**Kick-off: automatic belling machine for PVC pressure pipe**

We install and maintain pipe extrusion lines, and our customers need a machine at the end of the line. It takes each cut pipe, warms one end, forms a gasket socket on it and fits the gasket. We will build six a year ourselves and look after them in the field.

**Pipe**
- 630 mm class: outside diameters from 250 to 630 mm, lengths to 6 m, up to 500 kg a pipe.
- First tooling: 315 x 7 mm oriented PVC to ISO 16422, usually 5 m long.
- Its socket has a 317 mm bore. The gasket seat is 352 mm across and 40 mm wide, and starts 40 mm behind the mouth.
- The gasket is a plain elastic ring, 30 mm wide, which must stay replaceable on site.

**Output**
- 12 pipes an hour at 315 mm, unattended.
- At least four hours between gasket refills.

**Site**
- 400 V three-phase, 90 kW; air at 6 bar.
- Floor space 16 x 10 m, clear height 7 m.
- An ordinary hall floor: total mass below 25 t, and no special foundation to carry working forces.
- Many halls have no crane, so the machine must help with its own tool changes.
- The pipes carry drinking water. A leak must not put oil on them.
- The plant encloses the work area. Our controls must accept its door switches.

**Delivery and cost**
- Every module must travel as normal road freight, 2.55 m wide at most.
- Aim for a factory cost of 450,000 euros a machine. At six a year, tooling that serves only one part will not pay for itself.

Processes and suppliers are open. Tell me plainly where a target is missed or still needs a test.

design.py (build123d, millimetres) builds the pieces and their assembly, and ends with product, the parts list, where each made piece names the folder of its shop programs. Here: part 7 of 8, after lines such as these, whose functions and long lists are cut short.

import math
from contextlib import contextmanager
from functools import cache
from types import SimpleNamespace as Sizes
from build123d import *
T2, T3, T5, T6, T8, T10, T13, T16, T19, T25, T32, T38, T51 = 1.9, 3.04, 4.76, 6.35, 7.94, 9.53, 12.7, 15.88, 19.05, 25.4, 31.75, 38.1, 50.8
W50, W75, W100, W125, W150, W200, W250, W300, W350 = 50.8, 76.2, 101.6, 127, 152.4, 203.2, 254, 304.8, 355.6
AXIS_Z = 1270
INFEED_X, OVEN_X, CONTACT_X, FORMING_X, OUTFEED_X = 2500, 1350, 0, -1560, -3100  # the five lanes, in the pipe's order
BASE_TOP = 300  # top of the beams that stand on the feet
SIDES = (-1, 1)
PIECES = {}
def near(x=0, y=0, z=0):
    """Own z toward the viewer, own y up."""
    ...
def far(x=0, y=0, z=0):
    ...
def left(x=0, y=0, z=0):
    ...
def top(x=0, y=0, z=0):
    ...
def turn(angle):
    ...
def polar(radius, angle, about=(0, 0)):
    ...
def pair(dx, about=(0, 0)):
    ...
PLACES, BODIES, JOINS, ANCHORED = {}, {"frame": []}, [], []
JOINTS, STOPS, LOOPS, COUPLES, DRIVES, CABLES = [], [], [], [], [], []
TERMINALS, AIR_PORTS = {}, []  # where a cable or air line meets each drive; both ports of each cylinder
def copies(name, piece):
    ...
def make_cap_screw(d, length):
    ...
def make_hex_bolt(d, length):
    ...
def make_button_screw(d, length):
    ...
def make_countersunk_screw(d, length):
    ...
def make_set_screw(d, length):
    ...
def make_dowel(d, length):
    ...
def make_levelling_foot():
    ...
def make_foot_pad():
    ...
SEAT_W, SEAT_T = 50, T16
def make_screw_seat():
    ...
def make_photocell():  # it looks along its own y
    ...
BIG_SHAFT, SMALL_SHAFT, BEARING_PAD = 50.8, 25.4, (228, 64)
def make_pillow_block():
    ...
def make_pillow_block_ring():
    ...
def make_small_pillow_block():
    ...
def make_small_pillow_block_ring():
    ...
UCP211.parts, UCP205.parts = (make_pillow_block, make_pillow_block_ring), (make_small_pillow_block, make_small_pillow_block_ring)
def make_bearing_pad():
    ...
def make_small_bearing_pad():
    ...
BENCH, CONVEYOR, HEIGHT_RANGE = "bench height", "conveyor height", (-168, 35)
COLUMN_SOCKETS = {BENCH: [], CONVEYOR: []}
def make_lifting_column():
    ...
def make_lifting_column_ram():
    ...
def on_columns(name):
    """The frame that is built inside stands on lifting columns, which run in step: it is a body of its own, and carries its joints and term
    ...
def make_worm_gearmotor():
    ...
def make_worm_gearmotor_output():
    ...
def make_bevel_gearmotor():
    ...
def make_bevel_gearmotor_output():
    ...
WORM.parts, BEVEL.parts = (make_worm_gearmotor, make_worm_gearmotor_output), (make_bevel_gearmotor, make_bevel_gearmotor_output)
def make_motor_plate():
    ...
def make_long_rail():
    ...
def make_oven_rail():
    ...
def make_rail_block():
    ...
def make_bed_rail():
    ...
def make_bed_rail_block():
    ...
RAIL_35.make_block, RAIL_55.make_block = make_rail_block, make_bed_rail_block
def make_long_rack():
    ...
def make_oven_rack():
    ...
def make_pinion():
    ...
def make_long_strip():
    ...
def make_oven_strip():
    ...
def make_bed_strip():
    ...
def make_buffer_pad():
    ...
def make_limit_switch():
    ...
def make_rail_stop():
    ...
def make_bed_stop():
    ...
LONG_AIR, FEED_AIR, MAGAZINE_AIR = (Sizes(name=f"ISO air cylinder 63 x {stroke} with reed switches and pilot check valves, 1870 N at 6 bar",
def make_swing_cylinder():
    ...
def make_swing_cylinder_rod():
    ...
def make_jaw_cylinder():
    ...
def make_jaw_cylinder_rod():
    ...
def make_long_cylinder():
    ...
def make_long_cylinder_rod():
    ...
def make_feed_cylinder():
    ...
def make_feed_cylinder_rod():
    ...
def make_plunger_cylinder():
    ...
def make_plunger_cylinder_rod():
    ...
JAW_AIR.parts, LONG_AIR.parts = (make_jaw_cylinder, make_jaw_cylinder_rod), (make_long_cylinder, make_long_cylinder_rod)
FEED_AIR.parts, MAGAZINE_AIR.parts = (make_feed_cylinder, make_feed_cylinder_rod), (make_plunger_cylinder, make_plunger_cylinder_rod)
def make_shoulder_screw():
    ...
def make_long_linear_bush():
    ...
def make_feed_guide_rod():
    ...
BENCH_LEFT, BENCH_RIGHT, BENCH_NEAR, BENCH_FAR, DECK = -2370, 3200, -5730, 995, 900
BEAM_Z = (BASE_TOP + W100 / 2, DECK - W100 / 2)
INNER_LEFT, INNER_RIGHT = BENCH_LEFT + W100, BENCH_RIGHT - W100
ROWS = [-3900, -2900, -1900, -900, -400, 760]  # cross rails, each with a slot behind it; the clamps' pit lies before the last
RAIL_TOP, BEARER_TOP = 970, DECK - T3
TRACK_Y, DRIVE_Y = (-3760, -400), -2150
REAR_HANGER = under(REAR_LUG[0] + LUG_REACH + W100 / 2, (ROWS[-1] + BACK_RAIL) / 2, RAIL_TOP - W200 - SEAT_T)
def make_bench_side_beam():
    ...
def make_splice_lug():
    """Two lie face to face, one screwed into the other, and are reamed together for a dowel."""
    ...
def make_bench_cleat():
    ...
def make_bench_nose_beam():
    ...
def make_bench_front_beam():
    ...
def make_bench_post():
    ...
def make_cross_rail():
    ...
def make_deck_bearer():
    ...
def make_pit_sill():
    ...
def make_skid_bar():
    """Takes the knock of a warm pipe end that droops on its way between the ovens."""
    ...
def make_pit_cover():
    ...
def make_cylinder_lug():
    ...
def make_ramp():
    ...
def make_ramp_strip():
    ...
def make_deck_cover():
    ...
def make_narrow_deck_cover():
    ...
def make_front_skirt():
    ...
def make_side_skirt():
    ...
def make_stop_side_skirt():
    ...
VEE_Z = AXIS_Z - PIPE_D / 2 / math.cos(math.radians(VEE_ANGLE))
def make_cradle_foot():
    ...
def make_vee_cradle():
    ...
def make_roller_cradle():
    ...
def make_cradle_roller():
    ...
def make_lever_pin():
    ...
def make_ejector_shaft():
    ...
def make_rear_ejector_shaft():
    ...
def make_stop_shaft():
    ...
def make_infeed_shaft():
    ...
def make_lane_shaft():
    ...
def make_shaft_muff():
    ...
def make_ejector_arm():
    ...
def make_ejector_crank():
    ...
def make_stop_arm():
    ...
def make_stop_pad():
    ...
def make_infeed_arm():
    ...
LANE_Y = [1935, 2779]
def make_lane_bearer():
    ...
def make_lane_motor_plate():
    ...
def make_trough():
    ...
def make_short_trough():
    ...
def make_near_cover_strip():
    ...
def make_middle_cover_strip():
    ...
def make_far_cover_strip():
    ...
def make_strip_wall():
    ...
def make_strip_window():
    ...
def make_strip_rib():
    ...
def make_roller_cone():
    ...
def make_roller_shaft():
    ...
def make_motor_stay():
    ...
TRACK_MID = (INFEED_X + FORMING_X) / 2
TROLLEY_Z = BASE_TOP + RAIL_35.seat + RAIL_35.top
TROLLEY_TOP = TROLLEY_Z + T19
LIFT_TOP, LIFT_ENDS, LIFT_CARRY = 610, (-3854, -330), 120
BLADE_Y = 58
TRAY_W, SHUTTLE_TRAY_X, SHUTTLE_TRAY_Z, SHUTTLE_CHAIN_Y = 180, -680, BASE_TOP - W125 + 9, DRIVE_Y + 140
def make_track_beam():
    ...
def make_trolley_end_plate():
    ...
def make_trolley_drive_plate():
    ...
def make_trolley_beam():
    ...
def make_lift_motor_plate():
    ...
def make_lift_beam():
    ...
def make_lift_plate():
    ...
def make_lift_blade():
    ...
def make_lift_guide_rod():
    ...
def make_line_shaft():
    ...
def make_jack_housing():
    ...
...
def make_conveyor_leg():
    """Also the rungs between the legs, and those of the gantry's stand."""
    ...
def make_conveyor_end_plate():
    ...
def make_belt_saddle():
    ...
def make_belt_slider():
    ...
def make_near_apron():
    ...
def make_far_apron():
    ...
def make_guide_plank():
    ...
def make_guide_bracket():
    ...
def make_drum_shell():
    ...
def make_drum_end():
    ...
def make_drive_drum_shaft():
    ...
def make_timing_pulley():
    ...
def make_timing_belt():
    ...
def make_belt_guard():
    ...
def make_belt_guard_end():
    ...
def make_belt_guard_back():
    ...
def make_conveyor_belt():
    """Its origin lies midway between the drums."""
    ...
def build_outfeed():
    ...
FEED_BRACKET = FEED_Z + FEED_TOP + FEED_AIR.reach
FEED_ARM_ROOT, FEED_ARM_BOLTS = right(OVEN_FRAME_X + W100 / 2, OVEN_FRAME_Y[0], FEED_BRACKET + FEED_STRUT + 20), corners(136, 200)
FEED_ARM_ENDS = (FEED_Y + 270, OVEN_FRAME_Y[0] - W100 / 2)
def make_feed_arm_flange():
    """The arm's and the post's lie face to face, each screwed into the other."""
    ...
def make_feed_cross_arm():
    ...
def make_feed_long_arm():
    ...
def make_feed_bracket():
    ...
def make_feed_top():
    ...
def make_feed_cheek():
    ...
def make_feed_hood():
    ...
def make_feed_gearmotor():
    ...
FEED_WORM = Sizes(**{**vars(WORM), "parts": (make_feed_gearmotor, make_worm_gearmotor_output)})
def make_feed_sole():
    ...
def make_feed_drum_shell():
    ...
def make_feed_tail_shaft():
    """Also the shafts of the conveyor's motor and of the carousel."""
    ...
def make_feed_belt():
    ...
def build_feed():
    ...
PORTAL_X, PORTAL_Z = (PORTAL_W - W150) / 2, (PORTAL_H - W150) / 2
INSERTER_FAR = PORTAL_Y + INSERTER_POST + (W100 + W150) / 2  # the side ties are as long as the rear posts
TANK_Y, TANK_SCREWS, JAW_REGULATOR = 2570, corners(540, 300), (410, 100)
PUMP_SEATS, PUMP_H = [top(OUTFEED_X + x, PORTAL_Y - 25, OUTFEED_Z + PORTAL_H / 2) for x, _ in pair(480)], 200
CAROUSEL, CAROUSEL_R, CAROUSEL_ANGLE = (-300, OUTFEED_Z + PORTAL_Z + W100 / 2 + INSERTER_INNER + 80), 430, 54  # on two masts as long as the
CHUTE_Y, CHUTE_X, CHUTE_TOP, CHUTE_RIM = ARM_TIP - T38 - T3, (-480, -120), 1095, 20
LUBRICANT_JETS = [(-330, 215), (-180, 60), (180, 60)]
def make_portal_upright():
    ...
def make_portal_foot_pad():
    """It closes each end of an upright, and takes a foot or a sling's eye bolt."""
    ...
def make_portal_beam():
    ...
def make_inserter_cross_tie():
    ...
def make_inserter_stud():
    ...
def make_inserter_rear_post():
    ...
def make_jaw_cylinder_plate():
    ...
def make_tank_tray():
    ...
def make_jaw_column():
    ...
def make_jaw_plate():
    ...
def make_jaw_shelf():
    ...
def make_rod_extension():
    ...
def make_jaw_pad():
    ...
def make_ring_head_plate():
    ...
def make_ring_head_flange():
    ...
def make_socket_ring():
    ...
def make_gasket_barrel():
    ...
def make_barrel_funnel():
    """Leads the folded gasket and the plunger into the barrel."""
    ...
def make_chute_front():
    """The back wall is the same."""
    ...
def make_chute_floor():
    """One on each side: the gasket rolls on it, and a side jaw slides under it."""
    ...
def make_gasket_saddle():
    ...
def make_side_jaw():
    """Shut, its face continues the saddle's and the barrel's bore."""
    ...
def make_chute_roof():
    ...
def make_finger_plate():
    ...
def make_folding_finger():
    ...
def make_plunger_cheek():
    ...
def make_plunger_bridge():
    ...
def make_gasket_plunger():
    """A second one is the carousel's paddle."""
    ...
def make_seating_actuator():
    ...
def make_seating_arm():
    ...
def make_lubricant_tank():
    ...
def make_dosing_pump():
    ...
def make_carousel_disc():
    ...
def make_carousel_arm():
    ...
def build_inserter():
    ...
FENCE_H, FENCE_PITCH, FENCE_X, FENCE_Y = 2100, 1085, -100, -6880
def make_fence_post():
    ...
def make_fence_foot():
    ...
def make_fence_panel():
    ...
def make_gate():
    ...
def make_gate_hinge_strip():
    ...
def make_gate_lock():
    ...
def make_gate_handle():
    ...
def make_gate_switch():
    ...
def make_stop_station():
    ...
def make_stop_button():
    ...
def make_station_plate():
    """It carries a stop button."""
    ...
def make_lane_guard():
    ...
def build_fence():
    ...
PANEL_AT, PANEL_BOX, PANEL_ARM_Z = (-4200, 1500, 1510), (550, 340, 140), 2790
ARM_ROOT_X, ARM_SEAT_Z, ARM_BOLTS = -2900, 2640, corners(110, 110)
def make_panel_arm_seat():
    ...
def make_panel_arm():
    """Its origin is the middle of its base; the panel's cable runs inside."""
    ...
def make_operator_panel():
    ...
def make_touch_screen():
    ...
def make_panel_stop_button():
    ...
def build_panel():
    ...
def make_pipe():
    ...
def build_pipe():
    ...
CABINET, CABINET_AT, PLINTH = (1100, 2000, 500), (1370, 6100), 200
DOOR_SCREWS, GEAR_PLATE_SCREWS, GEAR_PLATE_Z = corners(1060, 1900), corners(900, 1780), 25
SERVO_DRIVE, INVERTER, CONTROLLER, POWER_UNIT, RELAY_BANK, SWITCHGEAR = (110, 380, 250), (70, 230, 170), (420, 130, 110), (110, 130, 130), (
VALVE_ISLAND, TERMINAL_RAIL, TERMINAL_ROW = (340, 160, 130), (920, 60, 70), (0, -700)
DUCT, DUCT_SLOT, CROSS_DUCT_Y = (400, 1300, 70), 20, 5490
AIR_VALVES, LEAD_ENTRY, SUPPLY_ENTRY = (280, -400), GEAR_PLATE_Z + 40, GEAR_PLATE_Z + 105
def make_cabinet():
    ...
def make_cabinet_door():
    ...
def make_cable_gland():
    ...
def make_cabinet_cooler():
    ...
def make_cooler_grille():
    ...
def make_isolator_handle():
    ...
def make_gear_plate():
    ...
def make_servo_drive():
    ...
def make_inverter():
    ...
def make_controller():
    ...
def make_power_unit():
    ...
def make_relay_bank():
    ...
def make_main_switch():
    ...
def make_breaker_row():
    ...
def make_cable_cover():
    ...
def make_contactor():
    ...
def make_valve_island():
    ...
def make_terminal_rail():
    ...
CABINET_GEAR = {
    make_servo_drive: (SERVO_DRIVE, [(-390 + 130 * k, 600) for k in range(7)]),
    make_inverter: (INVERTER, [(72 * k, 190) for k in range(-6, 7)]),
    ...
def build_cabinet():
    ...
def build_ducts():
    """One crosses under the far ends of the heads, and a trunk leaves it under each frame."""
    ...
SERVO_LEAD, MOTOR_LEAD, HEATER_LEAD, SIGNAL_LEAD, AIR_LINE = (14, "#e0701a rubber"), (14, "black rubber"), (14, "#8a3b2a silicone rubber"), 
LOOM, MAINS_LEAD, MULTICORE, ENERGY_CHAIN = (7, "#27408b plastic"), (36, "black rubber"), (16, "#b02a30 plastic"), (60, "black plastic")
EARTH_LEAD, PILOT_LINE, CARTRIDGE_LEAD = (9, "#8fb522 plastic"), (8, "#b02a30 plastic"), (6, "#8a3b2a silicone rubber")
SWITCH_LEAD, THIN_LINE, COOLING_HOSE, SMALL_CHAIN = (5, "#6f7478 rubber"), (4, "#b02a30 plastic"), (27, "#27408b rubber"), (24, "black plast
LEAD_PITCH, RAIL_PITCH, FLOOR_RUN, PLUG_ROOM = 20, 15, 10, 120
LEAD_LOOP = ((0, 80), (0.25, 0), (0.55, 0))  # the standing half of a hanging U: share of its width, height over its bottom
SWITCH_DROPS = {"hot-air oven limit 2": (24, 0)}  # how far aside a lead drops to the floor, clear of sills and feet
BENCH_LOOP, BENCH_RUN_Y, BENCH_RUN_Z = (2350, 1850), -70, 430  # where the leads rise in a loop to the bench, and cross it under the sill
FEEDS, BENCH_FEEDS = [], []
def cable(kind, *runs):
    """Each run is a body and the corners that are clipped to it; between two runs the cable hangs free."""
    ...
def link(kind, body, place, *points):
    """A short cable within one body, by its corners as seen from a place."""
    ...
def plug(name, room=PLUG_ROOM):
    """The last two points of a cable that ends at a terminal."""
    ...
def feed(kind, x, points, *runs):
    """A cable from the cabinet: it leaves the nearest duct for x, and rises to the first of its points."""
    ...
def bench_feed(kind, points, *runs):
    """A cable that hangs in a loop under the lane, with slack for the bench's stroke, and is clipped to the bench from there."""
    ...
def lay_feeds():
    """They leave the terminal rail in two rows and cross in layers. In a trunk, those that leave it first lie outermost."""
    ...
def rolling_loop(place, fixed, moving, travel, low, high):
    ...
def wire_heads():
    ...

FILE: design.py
def wire_oven():
    """Up the frame's second post, and in hanging loops to the oven's right shoulder."""
    name, back, lid = "hot-air oven", OVEN_FACE + 2 * OVEN_L + T6, AXIS_Z + OVEN_W / 2 + 2 * OVEN_LEDGE
    heaters = [(OVEN_X + x, back + 60, AXIS_Z + z) for x, z in HEATER_POINTS]
    behind = lambda p: (p[0], p[1] + PLUG_ROOM, p[2])
    motor, boxes = plug(name + " pinion", 250), [lug * OVEN_BOX * top(z=45) for lug in OVEN_LUGS]
    glands = [[(box.position.X, box.position.Y + y, box.position.Z) for y in (500, 88)] for box in boxes]
    ends = [(HEATER_LEAD, glands[0]), (SIGNAL_LEAD, glands[1]), (HEATER_LEAD, [behind(heaters[0]), heaters[0]]), (MOTOR_LEAD, [(motor[0][0], back + 250, motor[0][2]), *motor])]
    for k, (kind, end) in enumerate(ends):
        x, y, hook = OVEN_X + 440 + k * LEAD_PITCH, OVEN_FRAME_Y[1] - 100 - k * LEAD_PITCH, back - 900
        feed(kind, OVEN_FRAME_X, [(OVEN_FRAME_X, y, HOUSING_LOW - 15), (OVEN_FRAME_X, hook, HOUSING_LOW - 15), (x, hook, HOUSING_LOW - 15), (x, hook, HOUSING_LOW - 150)],
             (name, (x, back - 400, lid + 150), (x, back - 400, lid), (x, end[0][1], lid), *end))
    for a, b in zip(heaters, heaters[1:]):
        cable(HEATER_LEAD, (name, a, behind(a), behind(b), b))
    for k, fan in enumerate(("oven fan", "second oven fan")):
        (x, y, z), end, lane = glands[0][1], plug(fan, 90 + k * LEAD_PITCH), OVEN_X - 400 - k * LEAD_PITCH
        x, z = x + SIDES[k] * LEAD_PITCH, z + LEAD_PITCH
        cable(HEATER_LEAD, (name, (x, y, z), (x, y + 700, z), (lane, y + 1100, z), (lane, *end[0][1:]), *end))
    (x, y, z), stand = boxes[1].position, (PYROMETER_SEAT * Pos(-60, 20)).position
    cable(SWITCH_LEAD, (name, (x, y - 88, z), (x, y - 200, z), (stand.X, stand.Y + 100, z), (stand.X, stand.Y, z)))


def chain_columns(body, sockets):
    """Power and bus go on from each column to the next."""
    for a, b in zip(sockets, sockets[1:]):
        cable(SIGNAL_LEAD, (body, *[(place * top(z=z)).position for place, z in ((a, 0), (a, 60), (b, 60), (b, 0))]))


def at_socket(place, room=60):
    return [tuple((place * top(z=z)).position) for z in (room, 0)]


def wire_bench():
    for k, name in enumerate(name for name in TERMINALS if name.endswith(tuple(f"cylinder {n}" for n in range(5)))):
        end = plug(name, 60)
        y = end[0][1] + 150
        if name.startswith("stops"):  # outside the skirts
            x, z = BENCH_LEFT - 10, BEAM_Z[1] - 80 - k * RAIL_PITCH
            bench_feed(AIR_LINE, [(x, BENCH_RUN_Y - 200, z), (x, y, z)], (name, *end))
        elif name.startswith("ejectors"):
            x = INNER_LEFT + 170 + k * RAIL_PITCH
            bench_feed(AIR_LINE, [(x - 60, BENCH_RUN_Y - 300, end[0][2]), (x, BENCH_RUN_Y - 600, end[0][2]), (x, y, end[0][2])], (name, *end))
        else:  # between the last two rails, over the heads' cheeks
            (x, y, _), z = (REAR_HANGER * top(-W200)).position, RAIL_TOP - W200 + 30
            bench_feed(AIR_LINE, [(OVEN_FRAME_X, y, z), (x, y, z), (x, y, z - 120), (x, y + W150, z - 120), (x - W200, y + W150, z - 120)], (name, *end))
    for name in ("infeed arms", "infeed roller 1", "infeed roller 2"):
        (x, y, _), z = plug(name)[0], BENCH_RUN_Z + len(BENCH_FEEDS) * RAIL_PITCH
        bench_feed(MOTOR_LEAD, [(x - 150 * (name == "infeed arms"), y + 150, z), *plug(name)])
    for name in ("bench earth", "lane earth"):
        bench_feed(EARTH_LEAD, plug(name))
    for name in ("arrival photocell", "pipe tail photocell"):
        end = plug(name, 60)
        bench_feed(SWITCH_LEAD, [(*end[0][:2], DECK - W200), *end])
    for k in range(2):
        end = plug(f"traverse limit {k + 1}", 32 + 120 * k)
        bench_feed(SWITCH_LEAD, [(end[0][0], BENCH_RUN_Y, end[0][2]), *end])
    end = plug("lane stop station", 80)
    bench_feed(SIGNAL_LEAD, [(end[0][0], end[0][1] - 90, end[0][2]), *end])
    front, rear, lane = (COLUMN_SOCKETS[BENCH][k:k + 3][::-1] for k in (0, 3, 6))
    for row, way in ((front, [(INNER_RIGHT - 10, y, DECK - 150) for y in (BENCH_RUN_Y - 200, at_socket(front[0])[0][1])]), (rear, []), (lane, [(INNER_RIGHT - 90, y, BENCH_RUN_Z) for y in (LANE_Y[1], at_socket(lane[0])[0][1])])):
        bench_feed(SIGNAL_LEAD, [*way, *at_socket(row[0])])
        chain_columns(BENCH, row)
    y, x, low, high = DRIVE_Y + 520, OVEN_X + 128, SHUTTLE_TRAY_Z + T5 + SMALL_CHAIN[0] / 2, TROLLEY_Z - SMALL_CHAIN[0] / 2
    ends = plug("traverse pinion"), plug("line shaft", 100)
    ways = ([(OVEN_X + 140, y, high), (ends[0][0][0], y, high), (ends[0][0][0], y, ends[0][0][2])],
            [(x, y - 200, high), (x, y - 200, TROLLEY_TOP + 30), (x, ends[1][0][1] - 80, TROLLEY_TOP + 30), (x, ends[1][0][1] - 80, ends[1][0][2])])
    for side, way, end in zip(SIDES, ways, ends):  # both leads lie side by side in one flat energy chain
        lane, run, z = SHUTTLE_CHAIN_Y + side * RAIL_PITCH / 2, INNER_RIGHT - 90 + side * RAIL_PITCH / 2, BASE_TOP + 15
        fixed, moving = rolling_loop(top(y=lane), TRACK_MID, OVEN_X, INFEED_X - FORMING_X, low, high)
        cable(SMALL_CHAIN, (BENCH, *fixed), ("traverse", *moving))
        bench_feed(MOTOR_LEAD, [(run, BENCH_RUN_Y, z), (run, lane + 400, z), (run, lane, low), *fixed[1:]], ("traverse", moving[0], (way[0][0], lane, high), *way, *end))


def wire_outfeed():
    """The conveyor's leads rise in a loop behind its far end, and run between its columns."""
    sockets, y = COLUMN_SOCKETS[CONVEYOR], CONVEYOR_ENDS[1] + 100
    motor, column, earth = plug("conveyor motor", 90), at_socket(sockets[5]), plug("conveyor earth")
    for k, (kind, end) in enumerate(((MOTOR_LEAD, motor), (SIGNAL_LEAD, column), (EARTH_LEAD, earth))):
        x = OUTFEED_X + (k - 1) * LEAD_PITCH
        feed(kind, x, [(x, y + 600, FLOOR_RUN), (x, y + 400, FLOOR_RUN)], (CONVEYOR, (x, y, BASE_TOP), (x, y, BENCH_RUN_Z), (x, end[0][1] + 100, BENCH_RUN_Z), *end))
    for k in (0, 2, 4):
        chain_columns(CONVEYOR, sockets[k:k + 2])
    for a, b in ((at_socket(sockets[k]), at_socket(sockets[k + 2])) for k in (0, 2)):
        cable(SIGNAL_LEAD, (CONVEYOR, *a[::-1], *[(OUTFEED_X - 2 * LEAD_PITCH, *p[1:]) for p in (a[0], b[0])], *b))


def wire_inserter():
    tank = top(OUTFEED_X, TANK_Y, OUTFEED_Z + PORTAL_Z + W100 / 2 + T6)
    for n in range(6):
        end = plug(f"Jaw cylinder-{n + 1}", 60 if n < 2 else PLUG_ROOM)
        x, port = end[0][0], tank * Pos(*JAW_REGULATOR) * Pos(pair(90)[n % 2][0], 0, 25)
        if n < 2:  # the upper jaw's air passes the regulator
            inlet, outlet = ([tuple((port * Pos(0, side * y)).position) for y in ys] for side, ys in ((1, (290, 48)), (-1, (48, 130))))
            feed(AIR_LINE, inlet[0][0], inlet)
            over = [(OUTFEED_X + side * 275, y, tank.position.Z + 120) for side, y in ((1, outlet[1][1] - 60), (1, TANK_Y - 240), (-1, TANK_Y - 240), (-1, end[0][1]))] * (x < OUTFEED_X)
            cable(AIR_LINE, ("frame", *outlet, *over, *end))
        elif n < 4:
            feed(AIR_LINE, x, [(x, end[0][1] + 300, 150), (x, end[0][1] + 150, 150), *end])
        else:
            lane = OUTFEED_X + math.copysign(480, x - OUTFEED_X)
            feed(AIR_LINE, lane, [(lane, end[0][1] + 150, end[0][2]), (x, end[0][1] + 150, end[0][2]), *end])
    end = plug("Feed cylinder-2", 55)
    feed(AIR_LINE, OUTFEED_X + 300, [(OUTFEED_X + 300, CHUTE_Y - 40, end[0][2]), *end])
    end = plug("Feed cylinder-3", 55)
    feed(AIR_LINE, OUTFEED_X - 300, [(OUTFEED_X - 300, *end[0][1:]), *end])
    end = plug("seating arm", 60)
    x, y, z = end[0]
    feed(PILOT_LINE, OUTFEED_X - 320, [(OUTFEED_X - 320, y + 400, z), (x, y + 400, z), (x, y + 300, z)], ("plunger", *end))  # a coiled twin tube, which stretches by the plunger's stroke
    for k, (kind, end) in enumerate(((AIR_LINE, plug("Plunger cylinder-1", 55)), (MOTOR_LEAD, plug("carousel")))):  # up the rear post and the mast
        x, y = OUTFEED_X - 480 + k * LEAD_PITCH, INSERTER_FAR + 130
        feed(kind, x, [(x, y, end[0][2]), (end[0][0], y, end[0][2]), *end])
    wall = near(OUTFEED_X, CHUTE_Y, OUTFEED_Z)
    for seat, side in zip(PUMP_SEATS, SIDES):
        x, y, z = (seat * top(0, 50, SEAT_T + 60)).position
        lane, riser = OUTFEED_X + side * 305, OUTFEED_X + side * 290
        cable(PILOT_LINE, ("frame", (x - side * 22, y, z), (x - side * 150, y, z), (x - side * 150, TANK_Y - 200, z - 40)))  # from the tank
        feed(SWITCH_LEAD, riser, [(riser, CHUTE_Y - 60, z + 110), (riser, y + 120, z + 110), (x, y + 120, z + 110), (x, y + 35, z + 110)])
        for k, jet in enumerate(p for p in LUBRICANT_JETS if p[0] * side > 0):
            end, high = [tuple((wall * Pos(*jet, out)).position) for out in (30, 0)], z + 30 + 10 * k
            cable(THIN_LINE, ("frame", (x + side * 22, y, high), (lane, y, high), (lane, end[0][1], high), *end))


def wire_controls():
    x, end = FORMING_X - HEAD_W / 2 - 20, plug("panel")
    y, z = PANEL_AT[1] + 48, ARM_SEAT_Z + 40
    arm = [(x, y, z), (ARM_ROOT_X, y, z), (ARM_ROOT_X, y, PANEL_ARM_Z), (PANEL_AT[0], y, PANEL_ARM_Z), (PANEL_AT[0], y, PANEL_AT[2] + PANEL_BOX[1])]
    feed(SIGNAL_LEAD, x, [(x, HEAD_POSTS[0] - 60, z), *arm, *end])
    end = plug("head stop station", 80)
    x, y, z = end[0]
    feed(SIGNAL_LEAD, x - 160, [(x - 160, CROSS_DUCT_Y - DUCT[0], z), (x - 160, y, z), *end])
    for name, (body, place) in TERMINALS.items():  # limit switches; the gantry's go along its beam
        if body == "frame" and name.endswith(("limit 1", "limit 2", "photocell")) and not name.startswith("gantry"):
            start = tuple((place * top(*SWITCH_DROPS.get(name, (130, 0)), 32)).position)
            feed(SWITCH_LEAD, start[0], [start, *plug(name, 32)])
        elif body == "frame" and name.endswith("earth"):
            feed(EARTH_LEAD, plug(name)[0][0], plug(name))
    for body, rear, front in AIR_PORTS:  # a twin line's second tube leaves it for the front port
        cable(PILOT_LINE, (body, *[(port * top(z=z)).position for port, z in ((rear, 28), (front, 28), (front, 0))]))


def wire_feed():
    """Up the oven frame's post. The air goes on down the cross arm and along the feed belt's arm; the motor's lead leaves the post at mid-stroke, and hangs slack."""
    high, z = FEED_ARM_ROOT.position.Z, FEED_BRACKET + W100 / 2
    for k, (kind, end) in enumerate(((AIR_LINE, plug("Feed cylinder-1", 70)), (MOTOR_LEAD, plug("feed belt")))):
        x, y, side = OVEN_FRAME_X + 20, OVEN_FRAME_Y[0] + 105 + k * LEAD_PITCH, INFEED_X + 62 + k * LEAD_PITCH
        way = [(x, y, high), (x + 120, y, high), (side, y, z), (side, FEED_ARM_ENDS[0] + 250, z)]
        if kind is AIR_LINE:
            feed(kind, x, [*way, (side, end[0][1], z), (side, *end[0][1:]), *end])
        else:
            clip, edge, level = FEED_ARM_ROOT.position.X + LEAD_PITCH, OVEN_FRAME_Y[0] - W100 / 2, end[0][2] - FEED_AIR.stroke / 2
            feed(kind, x, [(x, y, level - 200), (clip, y, level + 60), (clip, edge, level + 60), (clip, edge - 100, level)], ("feed lift", *end))

def wire_overhead():
    """Up the contact head's middle post and along its housing, to the hold-down, the gantry and the hoist."""
    def along(k, y):
        x, riser, z = HEAD_W / 2 + 10, HEAD_POSTS[1] - 180 - k * LEAD_PITCH, TIERS[1] + (4 - k) * LEAD_PITCH
        return x, [(x, riser, z), (x, y, z)]

    x, points = along(4, 900)
    end = plug("pipe rotation", 190)
    drop, y, z = end[0]  # the lead hangs in a U, which rolls down by half the stroke
    hanging = [(drop + PLUG_ROOM * t, 900 + (y - 900) * t, z - PLUG_ROOM - LONG_AIR.stroke + rise) for t, rise in LEAD_LOOP]
    feed(MOTOR_LEAD, x, [*points, (drop, 900, TIERS[1]), *hanging], ("hold-down", (drop + PLUG_ROOM, y, z - PLUG_ROOM), (drop + PLUG_ROOM, y, z), *end))
    end = plug("Long cylinder-1")
    x, points = along(3, end[0][1] + 100)
    feed(AIR_LINE, x, [*points, *end])
    beam, carriage = GANTRY_Z + W125 / 2 + 15, GANTRY_Y - GANTRY_MOTOR[0]
    valves = (GANTRY_FACE - 45, GANTRY_Y - VALVE_BOX[0], GANTRY_Z + VALVE_BOX[1] + 55)
    above = lambda p, z: (*p[:2], z)
    chain, lying = TOW_ARM.position.X + (BEARING_PAD[0] + ENERGY_CHAIN[0]) / 2, beam + 25
    bight, high, cut = TRAY_ENDS[0], lying + CHAIN_RISE, CHAIN_CORNER
    in_chain = [(carriage - 500, lying), (bight + cut, lying), (bight, lying + cut), (bight, high - cut), (bight + cut, high), (carriage - cut, high), (carriage, high - cut), (carriage, lying + cut)]
    for k, (kind, end) in enumerate(((MOTOR_LEAD, plug("gantry pinion")), (MULTICORE, [above(valves, beam + 200), valves]))):  # both roll side by side in the energy chain
        x, points = along(1 + k, END_BOX_Y + 30 * k)
        run, lane, out = GANTRY_X + 45 - 25 * k, chain - SIDES[k] * LEAD_PITCH / 2, max(carriage + 200, end[0][1] + 130)
        feed(kind, x, [*points, (run, points[1][1], TIERS[1]), (run, END_BOX_Y - 260, TIERS[1] - 100), (run, END_BOX_Y - 260, beam), (run, TRAY_ENDS[1] + 400, beam),
                       (lane, TRAY_ENDS[1] + 100, lying), (lane, TRAY_ENDS[1] - 300, lying)],
             ("gantry", *[(lane, y, z) for y, z in in_chain], (lane, out, lying + cut), (end[0][0], out, end[0][2]), *end))
    for k in range(2):
        (x, points), end, run = along(5 + k, END_BOX_Y + 60 + 10 * k), plug(f"gantry limit {k + 1}", 60), GANTRY_X - 30 - 10 * k
        feed(SWITCH_LEAD, x, [*points, (run, points[1][1], TIERS[1]), (run, END_BOX_Y - 260, TIERS[1] - 100), (run, END_BOX_Y - 260, beam), (run, end[0][1], beam), above(end[0], beam), *end])
    for k, name in enumerate(("gate stop station", "gate switch")):  # on along the beam, and round the top of the fence
        (x, points), end, run, z = along(7 + k, END_BOX_Y + 90 + RAIL_PITCH * k), plug(name, 60), GANTRY_X + W125 / 2 + 8, FENCE_H + 8 + 12 * k
        low, drop = GANTRY_Z - RAIL_PITCH * k, polar(70, 90 * (k + 1), end[0])
        feed(SIGNAL_LEAD, x, [*points, (run, points[1][1], TIERS[1]), (run, END_BOX_Y - 260, TIERS[1] - 100), (run, END_BOX_Y - 260, low), (run, GANTRY_ENDS[0] - 60, low), (run, GANTRY_ENDS[0] - 60, z),
                              (run, FENCE_Y, z), (FENCE_X, FENCE_Y, z), (FENCE_X, drop[1], z), (*drop, z - 200), (*drop, end[0][2]), *end])
    cable(ENERGY_CHAIN, ("frame", (chain, TRAY_ENDS[1], lying), (chain, TRAY_ENDS[1] - 300, lying)),
          ("gantry", *[(chain, y, z) for y, z in (in_chain[0], (bight, lying), (bight, high), (carriage, high), (carriage, TOW_ARM.position.Z))]))
    port = (valves[0], valves[1] + 50, valves[2])
    cable(AIR_LINE, ("gantry", port, above(port, TIERS[0]), above(plug("Long cylinder-2")[0], TIERS[0]), *plug("Long cylinder-2")))
    face = left(GANTRY_FACE, GANTRY_Y, GANTRY_Z)
    (vx, vy), (jx, jy), (rx, ry), (px, py) = VALVE_BOX, JUNCTION_BOX, REGULATORS, PHOTOCELL_ARM
    link(PILOT_LINE, "gantry", face, (vx + 40, vy - 55, 70), (vx + 40, -200, 70), (rx - 45, -200, 30), (rx - 45, ry - 48, 30))
    link(LOOM, "gantry", face, (vx - 40, vy - 55, 30), (px - 200, py - 323, 30))
    link(LOOM, "gantry", face, (vx + 60, vy - 55, 70), (vx + 60, -170, 70), (jx, -170, 70), (jx, jy - 55, 70))
    x, points = along(0, CRANE_POST[1] + 320)
    jib, post = top(*PIVOT) * turn(JIB_ANGLE), (CRANE_POST[0], CRANE_POST[1] + W350 / 2 + 20)
    on_jib = lambda *corners: [tuple((jib * Pos(*p)).position) for p in corners]
    low = JIB_TRAY_Z + T5 + SMALL_CHAIN[0] / 2
    fixed, moving = rolling_loop(jib * top(0, JIB_CHAIN_Y, JIB_UNDER), sum(HOIST_ENDS) / 2, HOIST_R, HOIST_ENDS[1] - HOIST_ENDS[0] - HOIST_WHEELS - HOIST_WHEEL_D - 2 * BUFFER_L, low, TOW_Z)
    cable(SMALL_CHAIN, ("jib", *fixed), ("hoist trolley", *moving))
    feed(MOTOR_LEAD, x, [*points, above(points[1], CRANE_FOOT + 80), (*post, CRANE_FOOT + 200), (*post, CRANE_TOP + 120), (*PIVOT, CRANE_TOP + 120)],
         ("jib", *on_jib((400, 0, JIB_TOP + 8), (JIB_TRAY[1] + 100, 0, JIB_TOP + 8), (JIB_TRAY[1] + 100, JIB_CHAIN_Y, JIB_TOP + 8), (JIB_TRAY[1] + 100, JIB_CHAIN_Y, JIB_UNDER + low)), *fixed[1:]),
         ("hoist trolley", moving[0], *on_jib((HOIST_R + 70, JIB_CHAIN_Y, JIB_UNDER + TOW_Z), (HOIST_R + 70, -260, JIB_UNDER + TOW_Z), (HOIST_R + 70, -260, JIB_UNDER - 60),
                                              (HOIST_R + 450, 0, JIB_UNDER - 60), (HOIST_R + 450, 0, JIB_UNDER - 200), (HOIST_R + 320, 0, JIB_UNDER - 200))))


def wire_cabinet():
    """A loom from each unit to the terminal rail."""
    face = far(*CABINET_AT, PLINTH + CABINET[1] / 2) * top(z=GEAR_PLATE_Z + T5)
    units = sorted((x, y + 11 - size[1] / 2, size[2] - 18) for size, places in CABINET_GEAR.values() for x, y in places if size != TERMINAL_RAIL)
    for k, (x, y, z) in enumerate(units):
        rail, out = ((k + 0.5 - len(units) / 2) * 23, TERMINAL_ROW[1]), SERVO_DRIVE[2] + 8 + 7 * k
        link(LOOM, "frame", face, (x, y, z), (x, y, out), (rail[0], y - 40, out), (*rail, out), (*rail, TERMINAL_RAIL[2]))
    rail, out = (250, TERMINAL_ROW[1] + 15), SERVO_DRIVE[2] + 4
    link(LOOM, "frame", face, (rail[0], CABINET[1] / 2 + 100, out), (*rail, out), (*rail, TERMINAL_RAIL[2]))  # to the cooler


def build_cables():
    for wire in (wire_cabinet, wire_heads, wire_oven, wire_bench, wire_feed, wire_outfeed, wire_inserter, wire_controls, wire_overhead):
        wire()
    lay_feeds()
    y = CABINET_AT[1] + SUPPLY_ENTRY
    for kind, make in ((MAINS_LEAD, make_main_switch), (AIR_LINE, make_valve_island)):  # the two supplies
        size, [(x, z)] = CABINET_GEAR[make]
        x, z = CABINET_AT[0] - x, PLINTH + (CABINET[1] - size[1]) / 2 + z
        cable(kind, ("frame", (x, y + 800, kind[0] / 2), (x, y, kind[0] / 2), (x, y, PLINTH + 100), (x, y, z)))


def build_machine():
    build_ducts()
    build_hot_air_oven()
    build_heads()
    with on_columns(BENCH):
        build_bench()
    build_hold_down()
    build_gantry()
    build_feed()
    build_inserter()
    with on_columns(CONVEYOR):
        build_outfeed()
    build_crane()
    build_fence()
    build_panel()
    build_cabinet()
    build_pipe()
    build_cables()


def working_cycle():
    def transfer(x, **meanwhile):
        return [({"lift": LIFT_CARRY}, 0.2), ({"traverse": x - OVEN_X, **meanwhile}, 0.7), ({"lift": 0}, 0.2)]

    def there_and_back(move, *between):
        return [(move, 0.6), *between, (dict.fromkeys(move, 0), 0.5)]

    def clamps(station):
        return {station + " upper clamp": UPPER_OPEN, station + " lower clamp": LOWER_OPEN}

    full = {j["name"]: j["range"][1] for j in JOINTS if "range" in j}
    ends = lambda *names: {name: full[name] for name in names}
    spinning = {"pipe rotation": 360, "idle wheels": 360, "oven fan": 720, "second oven fan": 720, "infeed roller 1": 360, "infeed roller 2": 360, "outfeed belt": 360, "feed belt": 360}
    lanes = {**ends("infeed arms", "ejectors", "rear ejector", "paddle"), "feed lift": 330}
    closing, folding = {f"shoe {k + 1}": SHOE_OPEN for k in range(len(SHOE_ANGLES))}, ends("stops", "upper jaw", "lower jaw", "finger")
    forming = {**ends("segment drive", "left side jaw", "right side jaw"), "collar": round(COLLAR_PRESS)}
    moves = [*there_and_back(dict.fromkeys((BENCH, CONVEYOR), HEIGHT_RANGE[0])),
             *there_and_back({"hot-air oven": -900, "hold-down": int(HOLD_STROKE), **ends("pusher")}, (spinning, 0.4)),
             *transfer(CONTACT_X, gantry=1000, carousel=CAROUSEL_ANGLE - 180),
             *there_and_back({**clamps("contact"), "contact oven": -500, **lanes}, *there_and_back(closing)),
             *transfer(FORMING_X, gantry=-1200, jib=-40),
             *there_and_back({**clamps("forming"), "forming carriage": -870, **folding},
                             *there_and_back(forming, *there_and_back(ends("plunger"), *there_and_back(ends("seating arm")))))]
    return [{"move": move, "seconds": seconds} for move, seconds in moves]


if __name__ == "__main__":
    build_machine()
    assembly = Compound(children=[
        *copies("Oven bed tie", make_oven_bed_tie()),  # Oven bed tie
        *copies("Screw seat", make_screw_seat()),  # Screw seat
        *copies("Oven strip", make_oven_strip()),  # Oven strip
        *copies("Rail stop", make_rail_stop()),  # Rail stop
        *copies("Foot pad", make_foot_pad()),  # Foot pad
        *copies("Levelling foot", make_levelling_foot()),  # Levelling foot
        *copies("Buffer pad", make_buffer_pad()),  # Buffer pad
        *copies("Limit switch", make_limit_switch()),  # Limit switch
        *copies("Oven rail", make_oven_rail()),  # Oven rail
        *copies("Rail block", make_rail_block()),  # Rail block
        *copies("Oven rack", make_oven_rack()),  # Oven rack
        *copies("Oven baffle", make_oven_baffle()),  # Oven baffle
        *copies("Oven core", make_oven_core()),  # Oven core
        *copies("Oven core cap", make_oven_core_cap()),  # Oven core cap
        *copies("Oven liner", make_oven_liner()),  # Oven liner
        *copies("Oven front", make_oven_front()),  # Oven front
        *copies("Oven case half", make_oven_case_half()),  # Oven case half
        *copies("Oven ledge", make_oven_ledge()),  # Oven ledge
        *copies("Fan hood", make_fan_hood()),  # Fan hood
        *copies("Fan plate", make_fan_plate()),  # Fan plate
        *copies("Fan case lining", make_fan_case_lining()),  # Fan case lining
        *copies("Oven lug", make_oven_lug()),  # Oven lug
        *copies("Pyrometer", make_pyrometer()),  # Pyrometer
        *copies("Oven leg", make_oven_leg()),  # Oven leg
        *copies("Oven trolley", make_oven_trolley()),  # Oven trolley
        *copies("Oven wool", make_oven_wool()),  # Oven wool
        *copies("Oven back", make_oven_back()),  # Oven back
        *copies("Oven mouth", make_oven_mouth()),  # Oven mouth
        *copies("Front oven board", make_front_oven_board()),  # Front oven board
        *copies("Oven heater", make_oven_heater()),  # Oven heater
        *copies("Oven fan motor", make_oven_fan_motor()),  # Oven fan motor
        *copies("Oven fan wheel", make_oven_fan_wheel()),  # Oven fan wheel
        *copies("Worm gearmotor", make_worm_gearmotor()),  # Worm gearmotor
        *copies("Worm gearmotor output", make_worm_gearmotor_output()),  # Worm gearmotor output
        *copies("Pinion", make_pinion()),  # Pinion
        *copies("Head sill", make_head_sill()),  # Head sill
        *copies("Sill tie", make_sill_tie()),  # Sill tie
        *copies("Thrust tie", make_thrust_tie()),  # Thrust tie
        *copies("Rear sill", make_rear_sill()),  # Rear sill
        *copies("Support pad", make_support_pad()),  # Support pad
        *copies("Bearing pad", make_bearing_pad()),  # Bearing pad
        *copies("Forming bed beam", make_forming_bed_beam()),  # Forming bed beam
        *copies("Servo plate", make_servo_plate()),  # Servo plate
        *copies("Bed strip", make_bed_strip()),  # Bed strip
        *copies("Bed stop", make_bed_stop()),  # Bed stop
        *copies("Sill girder", make_sill_girder()),  # Sill girder
        *copies("Pedestal cheek", make_pedestal_cheek()),  # Pedestal cheek
        *copies("Pedestal web", make_pedestal_web()),  # Pedestal web
        *copies("Pedestal shelf", make_pedestal_shelf()),  # Pedestal shelf
        *copies("Pedestal top", make_pedestal_top()),  # Pedestal top
        *copies("Bush seat", make_bush_seat()),  # Bush seat
        *copies("Cylinder lug", make_cylinder_lug()),  # Cylinder lug
        *copies("Head post", make_head_post()),  # Head post
        *copies("Head end post", make_head_end_post()),  # Head end post
        *copies("Housing side tube", make_housing_side_tube()),  # Housing side tube
        *copies("Housing front tube", make_housing_front_tube()),  # Housing front tube
        *copies("Housing face", make_housing_face()),  # Housing face
        *copies("Head deep tie", make_head_deep_tie()),  # Head deep tie
        *copies("Housing floor", make_housing_floor()),  # Housing floor
        *copies("Small bearing pad", make_small_bearing_pad()),  # Small bearing pad
        *copies("Head gusset", make_head_gusset()),  # Head gusset
        *copies("Head rear beam", make_head_rear_beam()),  # Head rear beam
        *copies("Head rear post", make_head_rear_post()),  # Head rear post
        *copies("Head tie", make_head_tie()),  # Head tie
        *copies("Panel arm seat", make_panel_arm_seat()),  # Panel arm seat
        *copies("Station plate", make_station_plate()),  # Station plate
        *copies("Housing roof", make_housing_roof()),  # Housing roof
        *copies("Electric cylinder", make_electric_cylinder()),  # Electric cylinder
        *copies("Electric cylinder rod", make_electric_cylinder_rod()),  # Electric cylinder rod
        *copies("Rod bush", make_rod_bush()),  # Rod bush
        *copies("Lower clamp rod", make_lower_clamp_rod()),  # Lower clamp rod
        *copies("Rod lock", make_rod_lock()),  # Rod lock
        *copies("Clamp cylinder", make_clamp_cylinder()),  # Clamp cylinder
        *copies("Clamp cylinder rod", make_clamp_cylinder_rod()),  # Clamp cylinder rod
        *copies("Clamp rib", make_clamp_rib()),  # Clamp rib
        *copies("Clamp shelf", make_clamp_shelf()),  # Clamp shelf
        *copies("Clamp cheek", make_clamp_cheek()),  # Clamp cheek
        *copies("Clamp bridge", make_clamp_bridge()),  # Clamp bridge
        *copies("Clamp adapter", make_clamp_adapter()),  # Clamp adapter
        *copies("Liner shell", make_liner_shell()),  # Liner shell
        *copies("Clamp liner", make_clamp_liner()),  # Clamp liner
        *copies("Grip lining", make_grip_lining()),  # Grip lining
        *copies("Clamp face ring", make_clamp_face_ring()),  # Clamp face ring
        *copies("Horn shim", make_horn_shim()),  # Horn shim
        *copies("Clamp horn", make_clamp_horn()),  # Clamp horn
        *copies("Upper clamp rod", make_upper_clamp_rod()),  # Upper clamp rod
        *copies("Rod cap", make_rod_cap()),  # Rod cap
        *copies("Bed rail", make_bed_rail()),  # Bed rail
        *copies("Bed rail block", make_bed_rail_block()),  # Bed rail block
        *copies("Ball screw", make_ball_screw()),  # Ball screw
        *copies("Ball nut", make_ball_nut()),  # Ball nut
        *copies("Floating support", make_floating_support()),  # Floating support
        *copies("Floating support ring", make_floating_support_ring()),  # Floating support ring
        *copies("Fixed support", make_fixed_support()),  # Fixed support
        *copies("Fixed support ring", make_fixed_support_ring()),  # Fixed support ring
        *copies("Bearing lock nut", make_bearing_lock_nut()),  # Bearing lock nut
        *copies("Screw coupling", make_screw_coupling()),  # Screw coupling
        *copies("Forming servo", make_forming_servo()),  # Forming servo
        *copies("Forming servo shaft", make_forming_servo_shaft()),  # Forming servo shaft
        *copies("Carriage base", make_carriage_base()),  # Carriage base
        *copies("Nut bracket", make_nut_bracket()),  # Nut bracket
        *copies("Carriage upright", make_carriage_upright()),  # Carriage upright
        *copies("Carriage cheek", make_carriage_cheek()),  # Carriage cheek
        *copies("Carriage keel", make_carriage_keel()),  # Carriage keel
        *copies("Segment wall", make_segment_wall()),  # Segment wall
        *copies("Tool plate", make_tool_plate()),  # Tool plate
        *copies("Segment yoke", make_segment_yoke()),  # Segment yoke
        *copies("Mandrel body", make_mandrel_body()),  # Mandrel body
        *copies("Cartridge heater", make_cartridge_heater()),  # Cartridge heater
        *copies("Mandrel tie rod", make_mandrel_tie_rod()),  # Mandrel tie rod
        *copies("Mandrel washer", make_mandrel_washer()),  # Mandrel washer
        *copies("Operating plate", make_operating_plate()),  # Operating plate
        *copies("Push rod", make_push_rod()),  # Push rod
        *copies("Cage ring", make_cage_ring()),  # Cage ring
        *copies("Key segment", make_key_segment()),  # Key segment
        *copies("Segment dowel", make_segment_dowel()),  # Segment dowel
        *copies("Mandrel segment", make_mandrel_segment()),  # Mandrel segment
        *copies("Mandrel former", make_mandrel_former()),  # Mandrel former
        *copies("Tool stud", make_tool_stud()),  # Tool stud
        *copies("Mandrel nose", make_mandrel_nose()),  # Mandrel nose
        *copies("Tool nut", make_tool_nut()),  # Tool nut
        *copies("Collar plate", make_collar_plate()),  # Collar plate
        *copies("Shaping collar", make_shaping_collar()),  # Shaping collar
        *copies("Chamber flange", make_chamber_flange()),  # Chamber flange
        *copies("Chamber shell", make_chamber_shell()),  # Chamber shell
        *copies("Chamber rim", make_chamber_rim()),  # Chamber rim
        *copies("Cooling lance", make_cooling_lance()),  # Cooling lance
        *copies("Cooling manifold", make_cooling_manifold()),  # Cooling manifold
        *copies("Sensor bar", make_sensor_bar()),  # Sensor bar
        *copies("Bed beam", make_bed_beam()),  # Bed beam
        *copies("Oven frame tie", make_oven_frame_tie()),  # Oven frame tie
        *copies("Oven frame post", make_oven_frame_post()),  # Oven frame post
        *copies("Crane flange", make_crane_flange()),  # Crane flange
        *copies("Feed arm flange", make_feed_arm_flange()),  # Feed arm flange
        *copies("Hold down arm", make_hold_down_arm()),  # Hold down arm
        *copies("Cylinder bracket", make_cylinder_bracket()),  # Cylinder bracket
        *copies("End box side", make_end_box_side()),  # End box side
        *copies("End box front", make_end_box_front()),  # End box front
        *copies("End box plate", make_end_box_plate()),  # End box plate
        *copies("Contact servo", make_contact_servo()),  # Contact servo
        *copies("Contact servo shaft", make_contact_servo_shaft()),  # Contact servo shaft
        *copies("Contact flange", make_contact_flange()),  # Contact flange
        *copies("Plug stem", make_plug_stem()),  # Plug stem
        *copies("Shoe carrier", make_shoe_carrier()),  # Shoe carrier
        *copies("Heated plug", make_heated_plug()),  # Heated plug
        *copies("Contact shoe", make_contact_shoe()),  # Contact shoe
        *copies("Shoe rib", make_shoe_rib()),  # Shoe rib
        *copies("Band heater", make_band_heater()),  # Band heater
        *copies("Shoe cylinder", make_shoe_cylinder()),  # Shoe cylinder
        *copies("Shoe cylinder rod", make_shoe_cylinder_rod()),  # Shoe cylinder rod
        *copies("Jacket rear ring", make_jacket_rear_ring()),  # Jacket rear ring
        *copies("Contact jacket", make_contact_jacket()),  # Contact jacket
        *copies("Jacket front ring", make_jacket_front_ring()),  # Jacket front ring
        *copies("Stop station", make_stop_station()),  # Stop station
        *copies("Stop button", make_stop_button()),  # Stop button
        *copies("Track beam", make_track_beam()),  # Track beam
        *copies("Lifting column", make_lifting_column()),  # Lifting column
        *copies("Lifting column ram", make_lifting_column_ram()),  # Lifting column ram
        *copies("Long strip", make_long_strip()),  # Long strip
        *copies("Long rail", make_long_rail()),  # Long rail
        *copies("Chain tray", make_chain_tray()),  # Chain tray
        *copies("Long rack", make_long_rack()),  # Long rack
        *copies("Trolley drive plate", make_trolley_drive_plate()),  # Trolley drive plate
        *copies("Trolley beam", make_trolley_beam()),  # Trolley beam
        *copies("Trolley end plate", make_trolley_end_plate()),  # Trolley end plate
        *copies("Lift motor plate", make_lift_motor_plate()),  # Lift motor plate
        *copies("Line shaft", make_line_shaft()),  # Line shaft
        *copies("Jack housing", make_jack_housing()),  # Jack housing
        *copies("Jack input", make_jack_input()),  # Jack input
        *copies("Jack screw", make_jack_screw()),  # Jack screw
        *copies("Reverse jack housing", make_reverse_jack_housing()),  # Reverse jack housing
        *copies("Lift plate", make_lift_plate()),  # Lift plate
        *copies("Lift beam", make_lift_beam()),  # Lift beam
        *copies("Lift blade", make_lift_blade()),  # Lift blade
        *copies("Lift guide rod", make_lift_guide_rod()),  # Lift guide rod
        *copies("Bench side beam", make_bench_side_beam()),  # Bench side beam
        *copies("Bench post", make_bench_post()),  # Bench post
        *copies("Bench cleat", make_bench_cleat()),  # Bench cleat
        *copies("Cross rail", make_cross_rail()),  # Cross rail
        *copies("Deck bearer", make_deck_bearer()),  # Deck bearer
        *copies("Pit sill", make_pit_sill()),  # Pit sill
        *copies("Skid bar", make_skid_bar()),  # Skid bar
        *copies("Pit cover", make_pit_cover()),  # Pit cover
        *copies("Ramp", make_ramp()),  # Ramp
        *copies("Ramp strip", make_ramp_strip()),  # Ramp strip
        *copies("Motor stay", make_motor_stay()),  # Motor stay
        *copies("Motor plate", make_motor_plate()),  # Motor plate
        *copies("Splice lug", make_splice_lug()),  # Splice lug
        *copies("Bench front beam", make_bench_front_beam()),  # Bench front beam
        *copies("Bench nose beam", make_bench_nose_beam()),  # Bench nose beam
        *copies("Front skirt", make_front_skirt()),  # Front skirt
        *copies("Side skirt", make_side_skirt()),  # Side skirt
        *copies("Stop side skirt", make_stop_side_skirt()),  # Stop side skirt
        *copies("Ejector shaft", make_ejector_shaft()),  # Ejector shaft
        *copies("Pillow block", make_pillow_block()),  # Pillow block
        *copies("Pillow block ring", make_pillow_block_ring()),  # Pillow block ring
        *copies("Ejector arm", make_ejector_arm()),  # Ejector arm
        *copies("Lever pin", make_lever_pin()),  # Lever pin
        *copies("Ejector crank", make_ejector_crank()),  # Ejector crank
        *copies("Swing cylinder", make_swing_cylinder()),  # Swing cylinder
        *copies("Swing cylinder rod", make_swing_cylinder_rod()),  # Swing cylinder rod
        *copies("Shoulder screw", make_shoulder_screw()),  # Shoulder screw
        *copies("Rear ejector shaft", make_rear_ejector_shaft()),  # Rear ejector shaft
        *copies("Stop shaft", make_stop_shaft()),  # Stop shaft
        *copies("Stop arm", make_stop_arm()),  # Stop arm
        *copies("Stop pad", make_stop_pad()),  # Stop pad
        *copies("Deck cover", make_deck_cover()),  # Deck cover
        *copies("Narrow deck cover", make_narrow_deck_cover()),  # Narrow deck cover
        *copies("Lane motor plate", make_lane_motor_plate()),  # Lane motor plate
        *copies("Lane bearer", make_lane_bearer()),  # Lane bearer
        *copies("Photocell", make_photocell()),  # Photocell
        *copies("Lane shaft", make_lane_shaft()),  # Lane shaft
        *copies("Infeed arm", make_infeed_arm()),  # Infeed arm
        *copies("Bevel gearmotor", make_bevel_gearmotor()),  # Bevel gearmotor
        *copies("Bevel gearmotor output", make_bevel_gearmotor_output()),  # Bevel gearmotor output
        *copies("Shaft muff", make_shaft_muff()),  # Shaft muff
        *copies("Infeed shaft", make_infeed_shaft()),  # Infeed shaft
        *copies("Roller shaft", make_roller_shaft()),  # Roller shaft
        *copies("Roller cone", make_roller_cone()),  # Roller cone
        *copies("Small pillow block", make_small_pillow_block()),  # Small pillow block
        *copies("Small pillow block ring", make_small_pillow_block_ring()),  # Small pillow block ring
        *copies("Cradle foot", make_cradle_foot()),  # Cradle foot
        *copies("Vee cradle", make_vee_cradle()),  # Vee cradle
        *copies("Roller cradle", make_roller_cradle()),  # Roller cradle
        *copies("Cradle roller", make_cradle_roller()),  # Cradle roller
        *copies("Lane guard", make_lane_guard()),  # Lane guard
        *copies("Trough", make_trough()),  # Trough
        *copies("Short trough", make_short_trough()),  # Short trough
        *copies("Strip rib", make_strip_rib()),  # Strip rib
        *copies("Near cover strip", make_near_cover_strip()),  # Near cover strip
        *copies("Middle cover strip", make_middle_cover_strip()),  # Middle cover strip
        *copies("Far cover strip", make_far_cover_strip()),  # Far cover strip
        *copies("Strip wall", make_strip_wall()),  # Strip wall
        *copies("Strip window", make_strip_window()),  # Strip window
        *copies("Long linear bush", make_long_linear_bush()),  # Long linear bush
        *copies("Long cylinder", make_long_cylinder()),  # Long cylinder
        *copies("Long cylinder rod", make_long_cylinder_rod()),  # Long cylinder rod
        *copies("Hold down sole", make_hold_down_sole()),  # Hold down sole
        *copies("Hold down cheek", make_hold_down_cheek()),  # Hold down cheek
        *copies("Hold down top", make_hold_down_top()),  # Hold down top
        *copies("Spin motor plate", make_spin_motor_plate()),  # Spin motor plate
        *copies("Hold down wheel", make_hold_down_wheel()),  # Hold down wheel
        *copies("Gantry beam", make_gantry_beam()),  # Gantry beam
        *copies("Gantry flange", make_gantry_flange()),  # Gantry flange
        *copies("Conveyor leg", make_conveyor_leg()),  # Conveyor leg
        *copies("Stand leg", make_stand_leg()),  # Stand leg
        *copies("Fence foot", make_fence_foot()),  # Fence foot

        *copies("Gantry carriage", make_gantry_carriage()),  # Gantry carriage
        *copies("Pusher bracket", make_pusher_bracket()),  # Pusher bracket
        *copies("Pusher head", make_pusher_head()),  # Pusher head
        *copies("Pusher paddle", make_pusher_paddle()),  # Pusher paddle
        *copies("Valve box", make_valve_box()),  # Valve box
        *copies("Junction box", make_junction_box()),  # Junction box
        *copies("Regulator block", make_regulator_block()),  # Regulator block
        *copies("Photocell arm", make_photocell_arm()),  # Photocell arm
        *copies("Feed cross arm", make_feed_cross_arm()),  # Feed cross arm
        *copies("Feed long arm", make_feed_long_arm()),  # Feed long arm
        *copies("Feed bracket", make_feed_bracket()),  # Feed bracket
        *copies("Feed cylinder", make_feed_cylinder()),  # Feed cylinder
        *copies("Feed cylinder rod", make_feed_cylinder_rod()),  # Feed cylinder rod
        *copies("Feed top", make_feed_top()),  # Feed top
        *copies("Feed cheek", make_feed_cheek()),  # Feed cheek
        *copies("Feed hood", make_feed_hood()),  # Feed hood
        *copies("Feed gearmotor", make_feed_gearmotor()),  # Feed gearmotor
        *copies("Feed sole", make_feed_sole()),  # Feed sole
        *copies("Feed guide rod", make_feed_guide_rod()),  # Feed guide rod
        *copies("Feed drum shell", make_feed_drum_shell()),  # Feed drum shell
        *copies("Drum end", make_drum_end()),  # Drum end
        *copies("Drive drum shaft", make_drive_drum_shaft()),  # Drive drum shaft
        *copies("Feed tail shaft", make_feed_tail_shaft()),  # Feed tail shaft
        *copies("Feed belt", make_feed_belt()),  # Feed belt
        *copies("Portal beam", make_portal_beam()),  # Portal beam
        *copies("Portal upright", make_portal_upright()),  # Portal upright
        *copies("Jaw cylinder plate", make_jaw_cylinder_plate()),  # Jaw cylinder plate
        *copies("Inserter stud", make_inserter_stud()),  # Inserter stud
        *copies("Inserter rear post", make_inserter_rear_post()),  # Inserter rear post
        *copies("Inserter cross tie", make_inserter_cross_tie()),  # Inserter cross tie
        *copies("Ring head plate", make_ring_head_plate()),  # Ring head plate
        *copies("Gasket barrel", make_gasket_barrel()),  # Gasket barrel
        *copies("Barrel funnel", make_barrel_funnel()),  # Barrel funnel
        *copies("Chute front", make_chute_front()),  # Chute front
        *copies("Chute floor", make_chute_floor()),  # Chute floor
        *copies("Gasket saddle", make_gasket_saddle()),  # Gasket saddle
        *copies("Side jaw", make_side_jaw()),  # Side jaw
        *copies("Chute roof", make_chute_roof()),  # Chute roof
        *copies("Plunger cheek", make_plunger_cheek()),  # Plunger cheek
        *copies("Plunger bridge", make_plunger_bridge()),  # Plunger bridge
        *copies("Finger plate", make_finger_plate()),  # Finger plate
        *copies("Tank tray", make_tank_tray()),  # Tank tray
        *copies("Portal foot pad", make_portal_foot_pad()),  # Portal foot pad
        *copies("Jaw shelf", make_jaw_shelf()),  # Jaw shelf
        *copies("Jaw plate", make_jaw_plate()),  # Jaw plate
        *copies("Jaw pad", make_jaw_pad()),  # Jaw pad
        *copies("Jaw column", make_jaw_column()),  # Jaw column
        *copies("Rod extension", make_rod_extension()),  # Rod extension
        *copies("Jaw cylinder", make_jaw_cylinder()),  # Jaw cylinder
        *copies("Jaw cylinder rod", make_jaw_cylinder_rod()),  # Jaw cylinder rod
        *copies("Folding finger", make_folding_finger()),  # Folding finger
        *copies("Plunger cylinder", make_plunger_cylinder()),  # Plunger cylinder
        *copies("Plunger cylinder rod", make_plunger_cylinder_rod()),  # Plunger cylinder rod
        *copies("Gasket plunger", make_gasket_plunger()),  # Gasket plunger
        *copies("Seating actuator", make_seating_actuator()),  # Seating actuator
        *copies("Seating arm", make_seating_arm()),  # Seating arm
        *copies("Ring head flange", make_ring_head_flange()),  # Ring head flange
        *copies("Socket ring", make_socket_ring()),  # Socket ring
        *copies("Lubricant tank", make_lubricant_tank()),  # Lubricant tank
        *copies("Dosing pump", make_dosing_pump()),  # Dosing pump
        *copies("Carousel disc", make_carousel_disc()),  # Carousel disc
        *copies("Carousel arm", make_carousel_arm()),  # Carousel arm
        *copies("Belt saddle", make_belt_saddle()),  # Belt saddle
        *copies("Conveyor beam", make_conveyor_beam()),  # Conveyor beam
        *copies("Take up lug", make_take_up_lug()),  # Take up lug
        *copies("Belt slider", make_belt_slider()),  # Belt slider
        *copies("Near apron", make_near_apron()),  # Near apron
        *copies("Far apron", make_far_apron()),  # Far apron
        *copies("Conveyor motor plate", make_conveyor_motor_plate()),  # Conveyor motor plate
        *copies("Take up slide", make_take_up_slide()),  # Take up slide
        *copies("Drum shell", make_drum_shell()),  # Drum shell
        *copies("Conveyor belt", make_conveyor_belt()),  # Conveyor belt
        *copies("Belt guard back", make_belt_guard_back()),  # Belt guard back
        *copies("Timing pulley", make_timing_pulley()),  # Timing pulley
        *copies("Timing belt", make_timing_belt()),  # Timing belt
        *copies("Belt guard", make_belt_guard()),  # Belt guard
        *copies("Belt guard end", make_belt_guard_end()),  # Belt guard end
        *copies("Conveyor end plate", make_conveyor_end_plate()),  # Conveyor end plate
        *copies("Guide plank", make_guide_plank()),  # Guide plank
        *copies("Guide bracket", make_guide_bracket()),  # Guide bracket
        *copies("Crane post", make_crane_post()),  # Crane post
        *copies("Pivot bracket", make_pivot_bracket()),  # Pivot bracket
        *copies("Crane post cap", make_crane_post_cap()),  # Crane post cap
        *copies("Jib leg", make_jib_leg()),  # Jib leg
        *copies("Jib flange", make_jib_flange()),  # Jib flange
        *copies("Jib web", make_jib_web()),  # Jib web
        *copies("Jib leg cap", make_jib_leg_cap()),  # Jib leg cap
        *copies("Jib eye", make_jib_eye()),  # Jib eye
        *copies("Jib bush", make_jib_bush()),  # Jib bush
        *copies("Jib pin", make_jib_pin()),  # Jib pin
        *copies("Hoist trolley", make_hoist_trolley()),  # Hoist trolley
        *copies("Chain hoist", make_chain_hoist()),  # Chain hoist
        *copies("Chain bag", make_chain_bag()),  # Chain bag
        *copies("Hoist hook", make_hoist_hook()),  # Hoist hook
        *copies("Trolley stop", make_trolley_stop()),  # Trolley stop
        *copies("Trolley buffer", make_trolley_buffer()),  # Trolley buffer
        *copies("Fence post", make_fence_post()),  # Fence post
        *copies("Fence panel", make_fence_panel()),  # Fence panel
        *copies("Gate hinge strip", make_gate_hinge_strip()),  # Gate hinge strip
        *copies("Gate", make_gate()),  # Gate
        *copies("Gate lock", make_gate_lock()),  # Gate lock
        *copies("Gate handle", make_gate_handle()),  # Gate handle
        *copies("Gate switch", make_gate_switch()),  # Gate switch
        *copies("Panel arm", make_panel_arm()),  # Panel arm
        *copies("Operator panel", make_operator_panel()),  # Operator panel
        *copies("Touch screen", make_touch_screen()),  # Touch screen
        *copies("Panel stop button", make_panel_stop_button()),  # Panel stop button
        *copies("Cabinet", make_cabinet()),  # Cabinet
        *copies("Cable gland", make_cable_gland()),  # Cable gland
        *copies("Gear plate", make_gear_plate()),  # Gear plate
        *copies("Servo drive", make_servo_drive()),  # Servo drive
        *copies("Inverter", make_inverter()),  # Inverter
        *copies("Controller", make_controller()),  # Controller
        *copies("Power unit", make_power_unit()),  # Power unit
        *copies("Relay bank", make_relay_bank()),  # Relay bank
        *copies("Main switch", make_main_switch()),  # Main switch
        *copies("Contactor", make_contactor()),  # Contactor
        *copies("Breaker row", make_breaker_row()),  # Breaker row
        *copies("Valve island", make_valve_island()),  # Valve island
        *copies("Terminal rail", make_terminal_rail()),  # Terminal rail
        *copies("Cabinet door", make_cabinet_door()),  # Cabinet door
        *copies("Cabinet cooler", make_cabinet_cooler()),  # Cabinet cooler
        *copies("Cooler grille", make_cooler_grille()),  # Cooler grille
        *copies("Isolator handle", make_isolator_handle()),  # Isolator handle
        *copies("Cable cover", make_cable_cover()),  # Cable cover
        *copies("Pipe", make_pipe()),  # Pipe
        *copies("Button screw M5x10", make_button_screw(5, 10)),  # Button screw M5x10
        *copies("Cap screw M6x16", make_cap_screw(6, 16)),  # Cap screw M6x16
        *copies("Cap screw M6x30", make_cap_screw(6, 30)),  # Cap screw M6x30
        *copies("Cap screw M6x60", make_cap_screw(6, 60)),  # Cap screw M6x60
        *copies("Cap screw M8x25", make_cap_screw(8, 25)),  # Cap screw M8x25
        *copies("Cap screw M8x35", make_cap_screw(8, 35)),  # Cap screw M8x35
        *copies("Cap screw M10x20", make_cap_screw(10, 20)),  # Cap screw M10x20
        *copies("Cap screw M10x25", make_cap_screw(10, 25)),  # Cap screw M10x25
        *copies("Cap screw M10x35", make_cap_screw(10, 35)),  # Cap screw M10x35
        *copies("Cap screw M12x30", make_cap_screw(12, 30)),  # Cap screw M12x30
        *copies("Cap screw M12x55", make_cap_screw(12, 55)),  # Cap screw M12x55
        *copies("Cap screw M12x75", make_cap_screw(12, 75)),  # Cap screw M12x75
        *copies("Cap screw M14x40", make_cap_screw(14, 40)),  # Cap screw M14x40
        *copies("Cap screw M16x40", make_cap_screw(16, 40)),  # Cap screw M16x40
        *copies("Cap screw M20x180", make_cap_screw(20, 180)),  # Cap screw M20x180
        *copies("Countersunk screw M8x25", make_countersunk_screw(8, 25)),  # Countersunk screw M8x25
        *copies("Countersunk screw M10x45", make_countersunk_screw(10, 45)),  # Countersunk screw M10x45
        *copies("Dowel 16x60", make_dowel(16, 60)),  # Dowel 16x60
        *copies("Hex bolt M10x12", make_hex_bolt(10, 12)),  # Hex bolt M10x12
        *copies("Hex bolt M12x40", make_hex_bolt(12, 40)),  # Hex bolt M12x40
        *copies("Hex bolt M16x80", make_hex_bolt(16, 80)),  # Hex bolt M16x80
        *copies("Hex bolt M20x50", make_hex_bolt(20, 50)),  # Hex bolt M20x50
        *copies("Hex bolt M24x70", make_hex_bolt(24, 70)),  # Hex bolt M24x70
        *copies("Hex bolt M24x90", make_hex_bolt(24, 90)),  # Hex bolt M24x90
        *copies("Set screw M6x6", make_set_screw(6, 6)),  # Set screw M6x6
        *copies("Set screw M10x10", make_set_screw(10, 10)),  # Set screw M10x10
        *copies("Set screw M12x50", make_set_screw(12, 50)),  # Set screw M12x50
    ])
    product = {
        "name": "Automatic pipe belling machine",
        "yearly": 6,

        "pieces": {name: PIECES[name] for name in PLACES},
        "bodies": BODIES,
        "joins": JOINS,
        "joints": JOINTS,
        "stops": STOPS,
        "loops": LOOPS,
        "couples": COUPLES,
        "drives": DRIVES,  # where several cylinders share an axis, one is named with the rating of all
        "tools": [{"on": "Lift blade-3", "at": [OVEN_X, ROWS[2] + BLADE_Y, VEE_Z], "payload_kg": 500}],
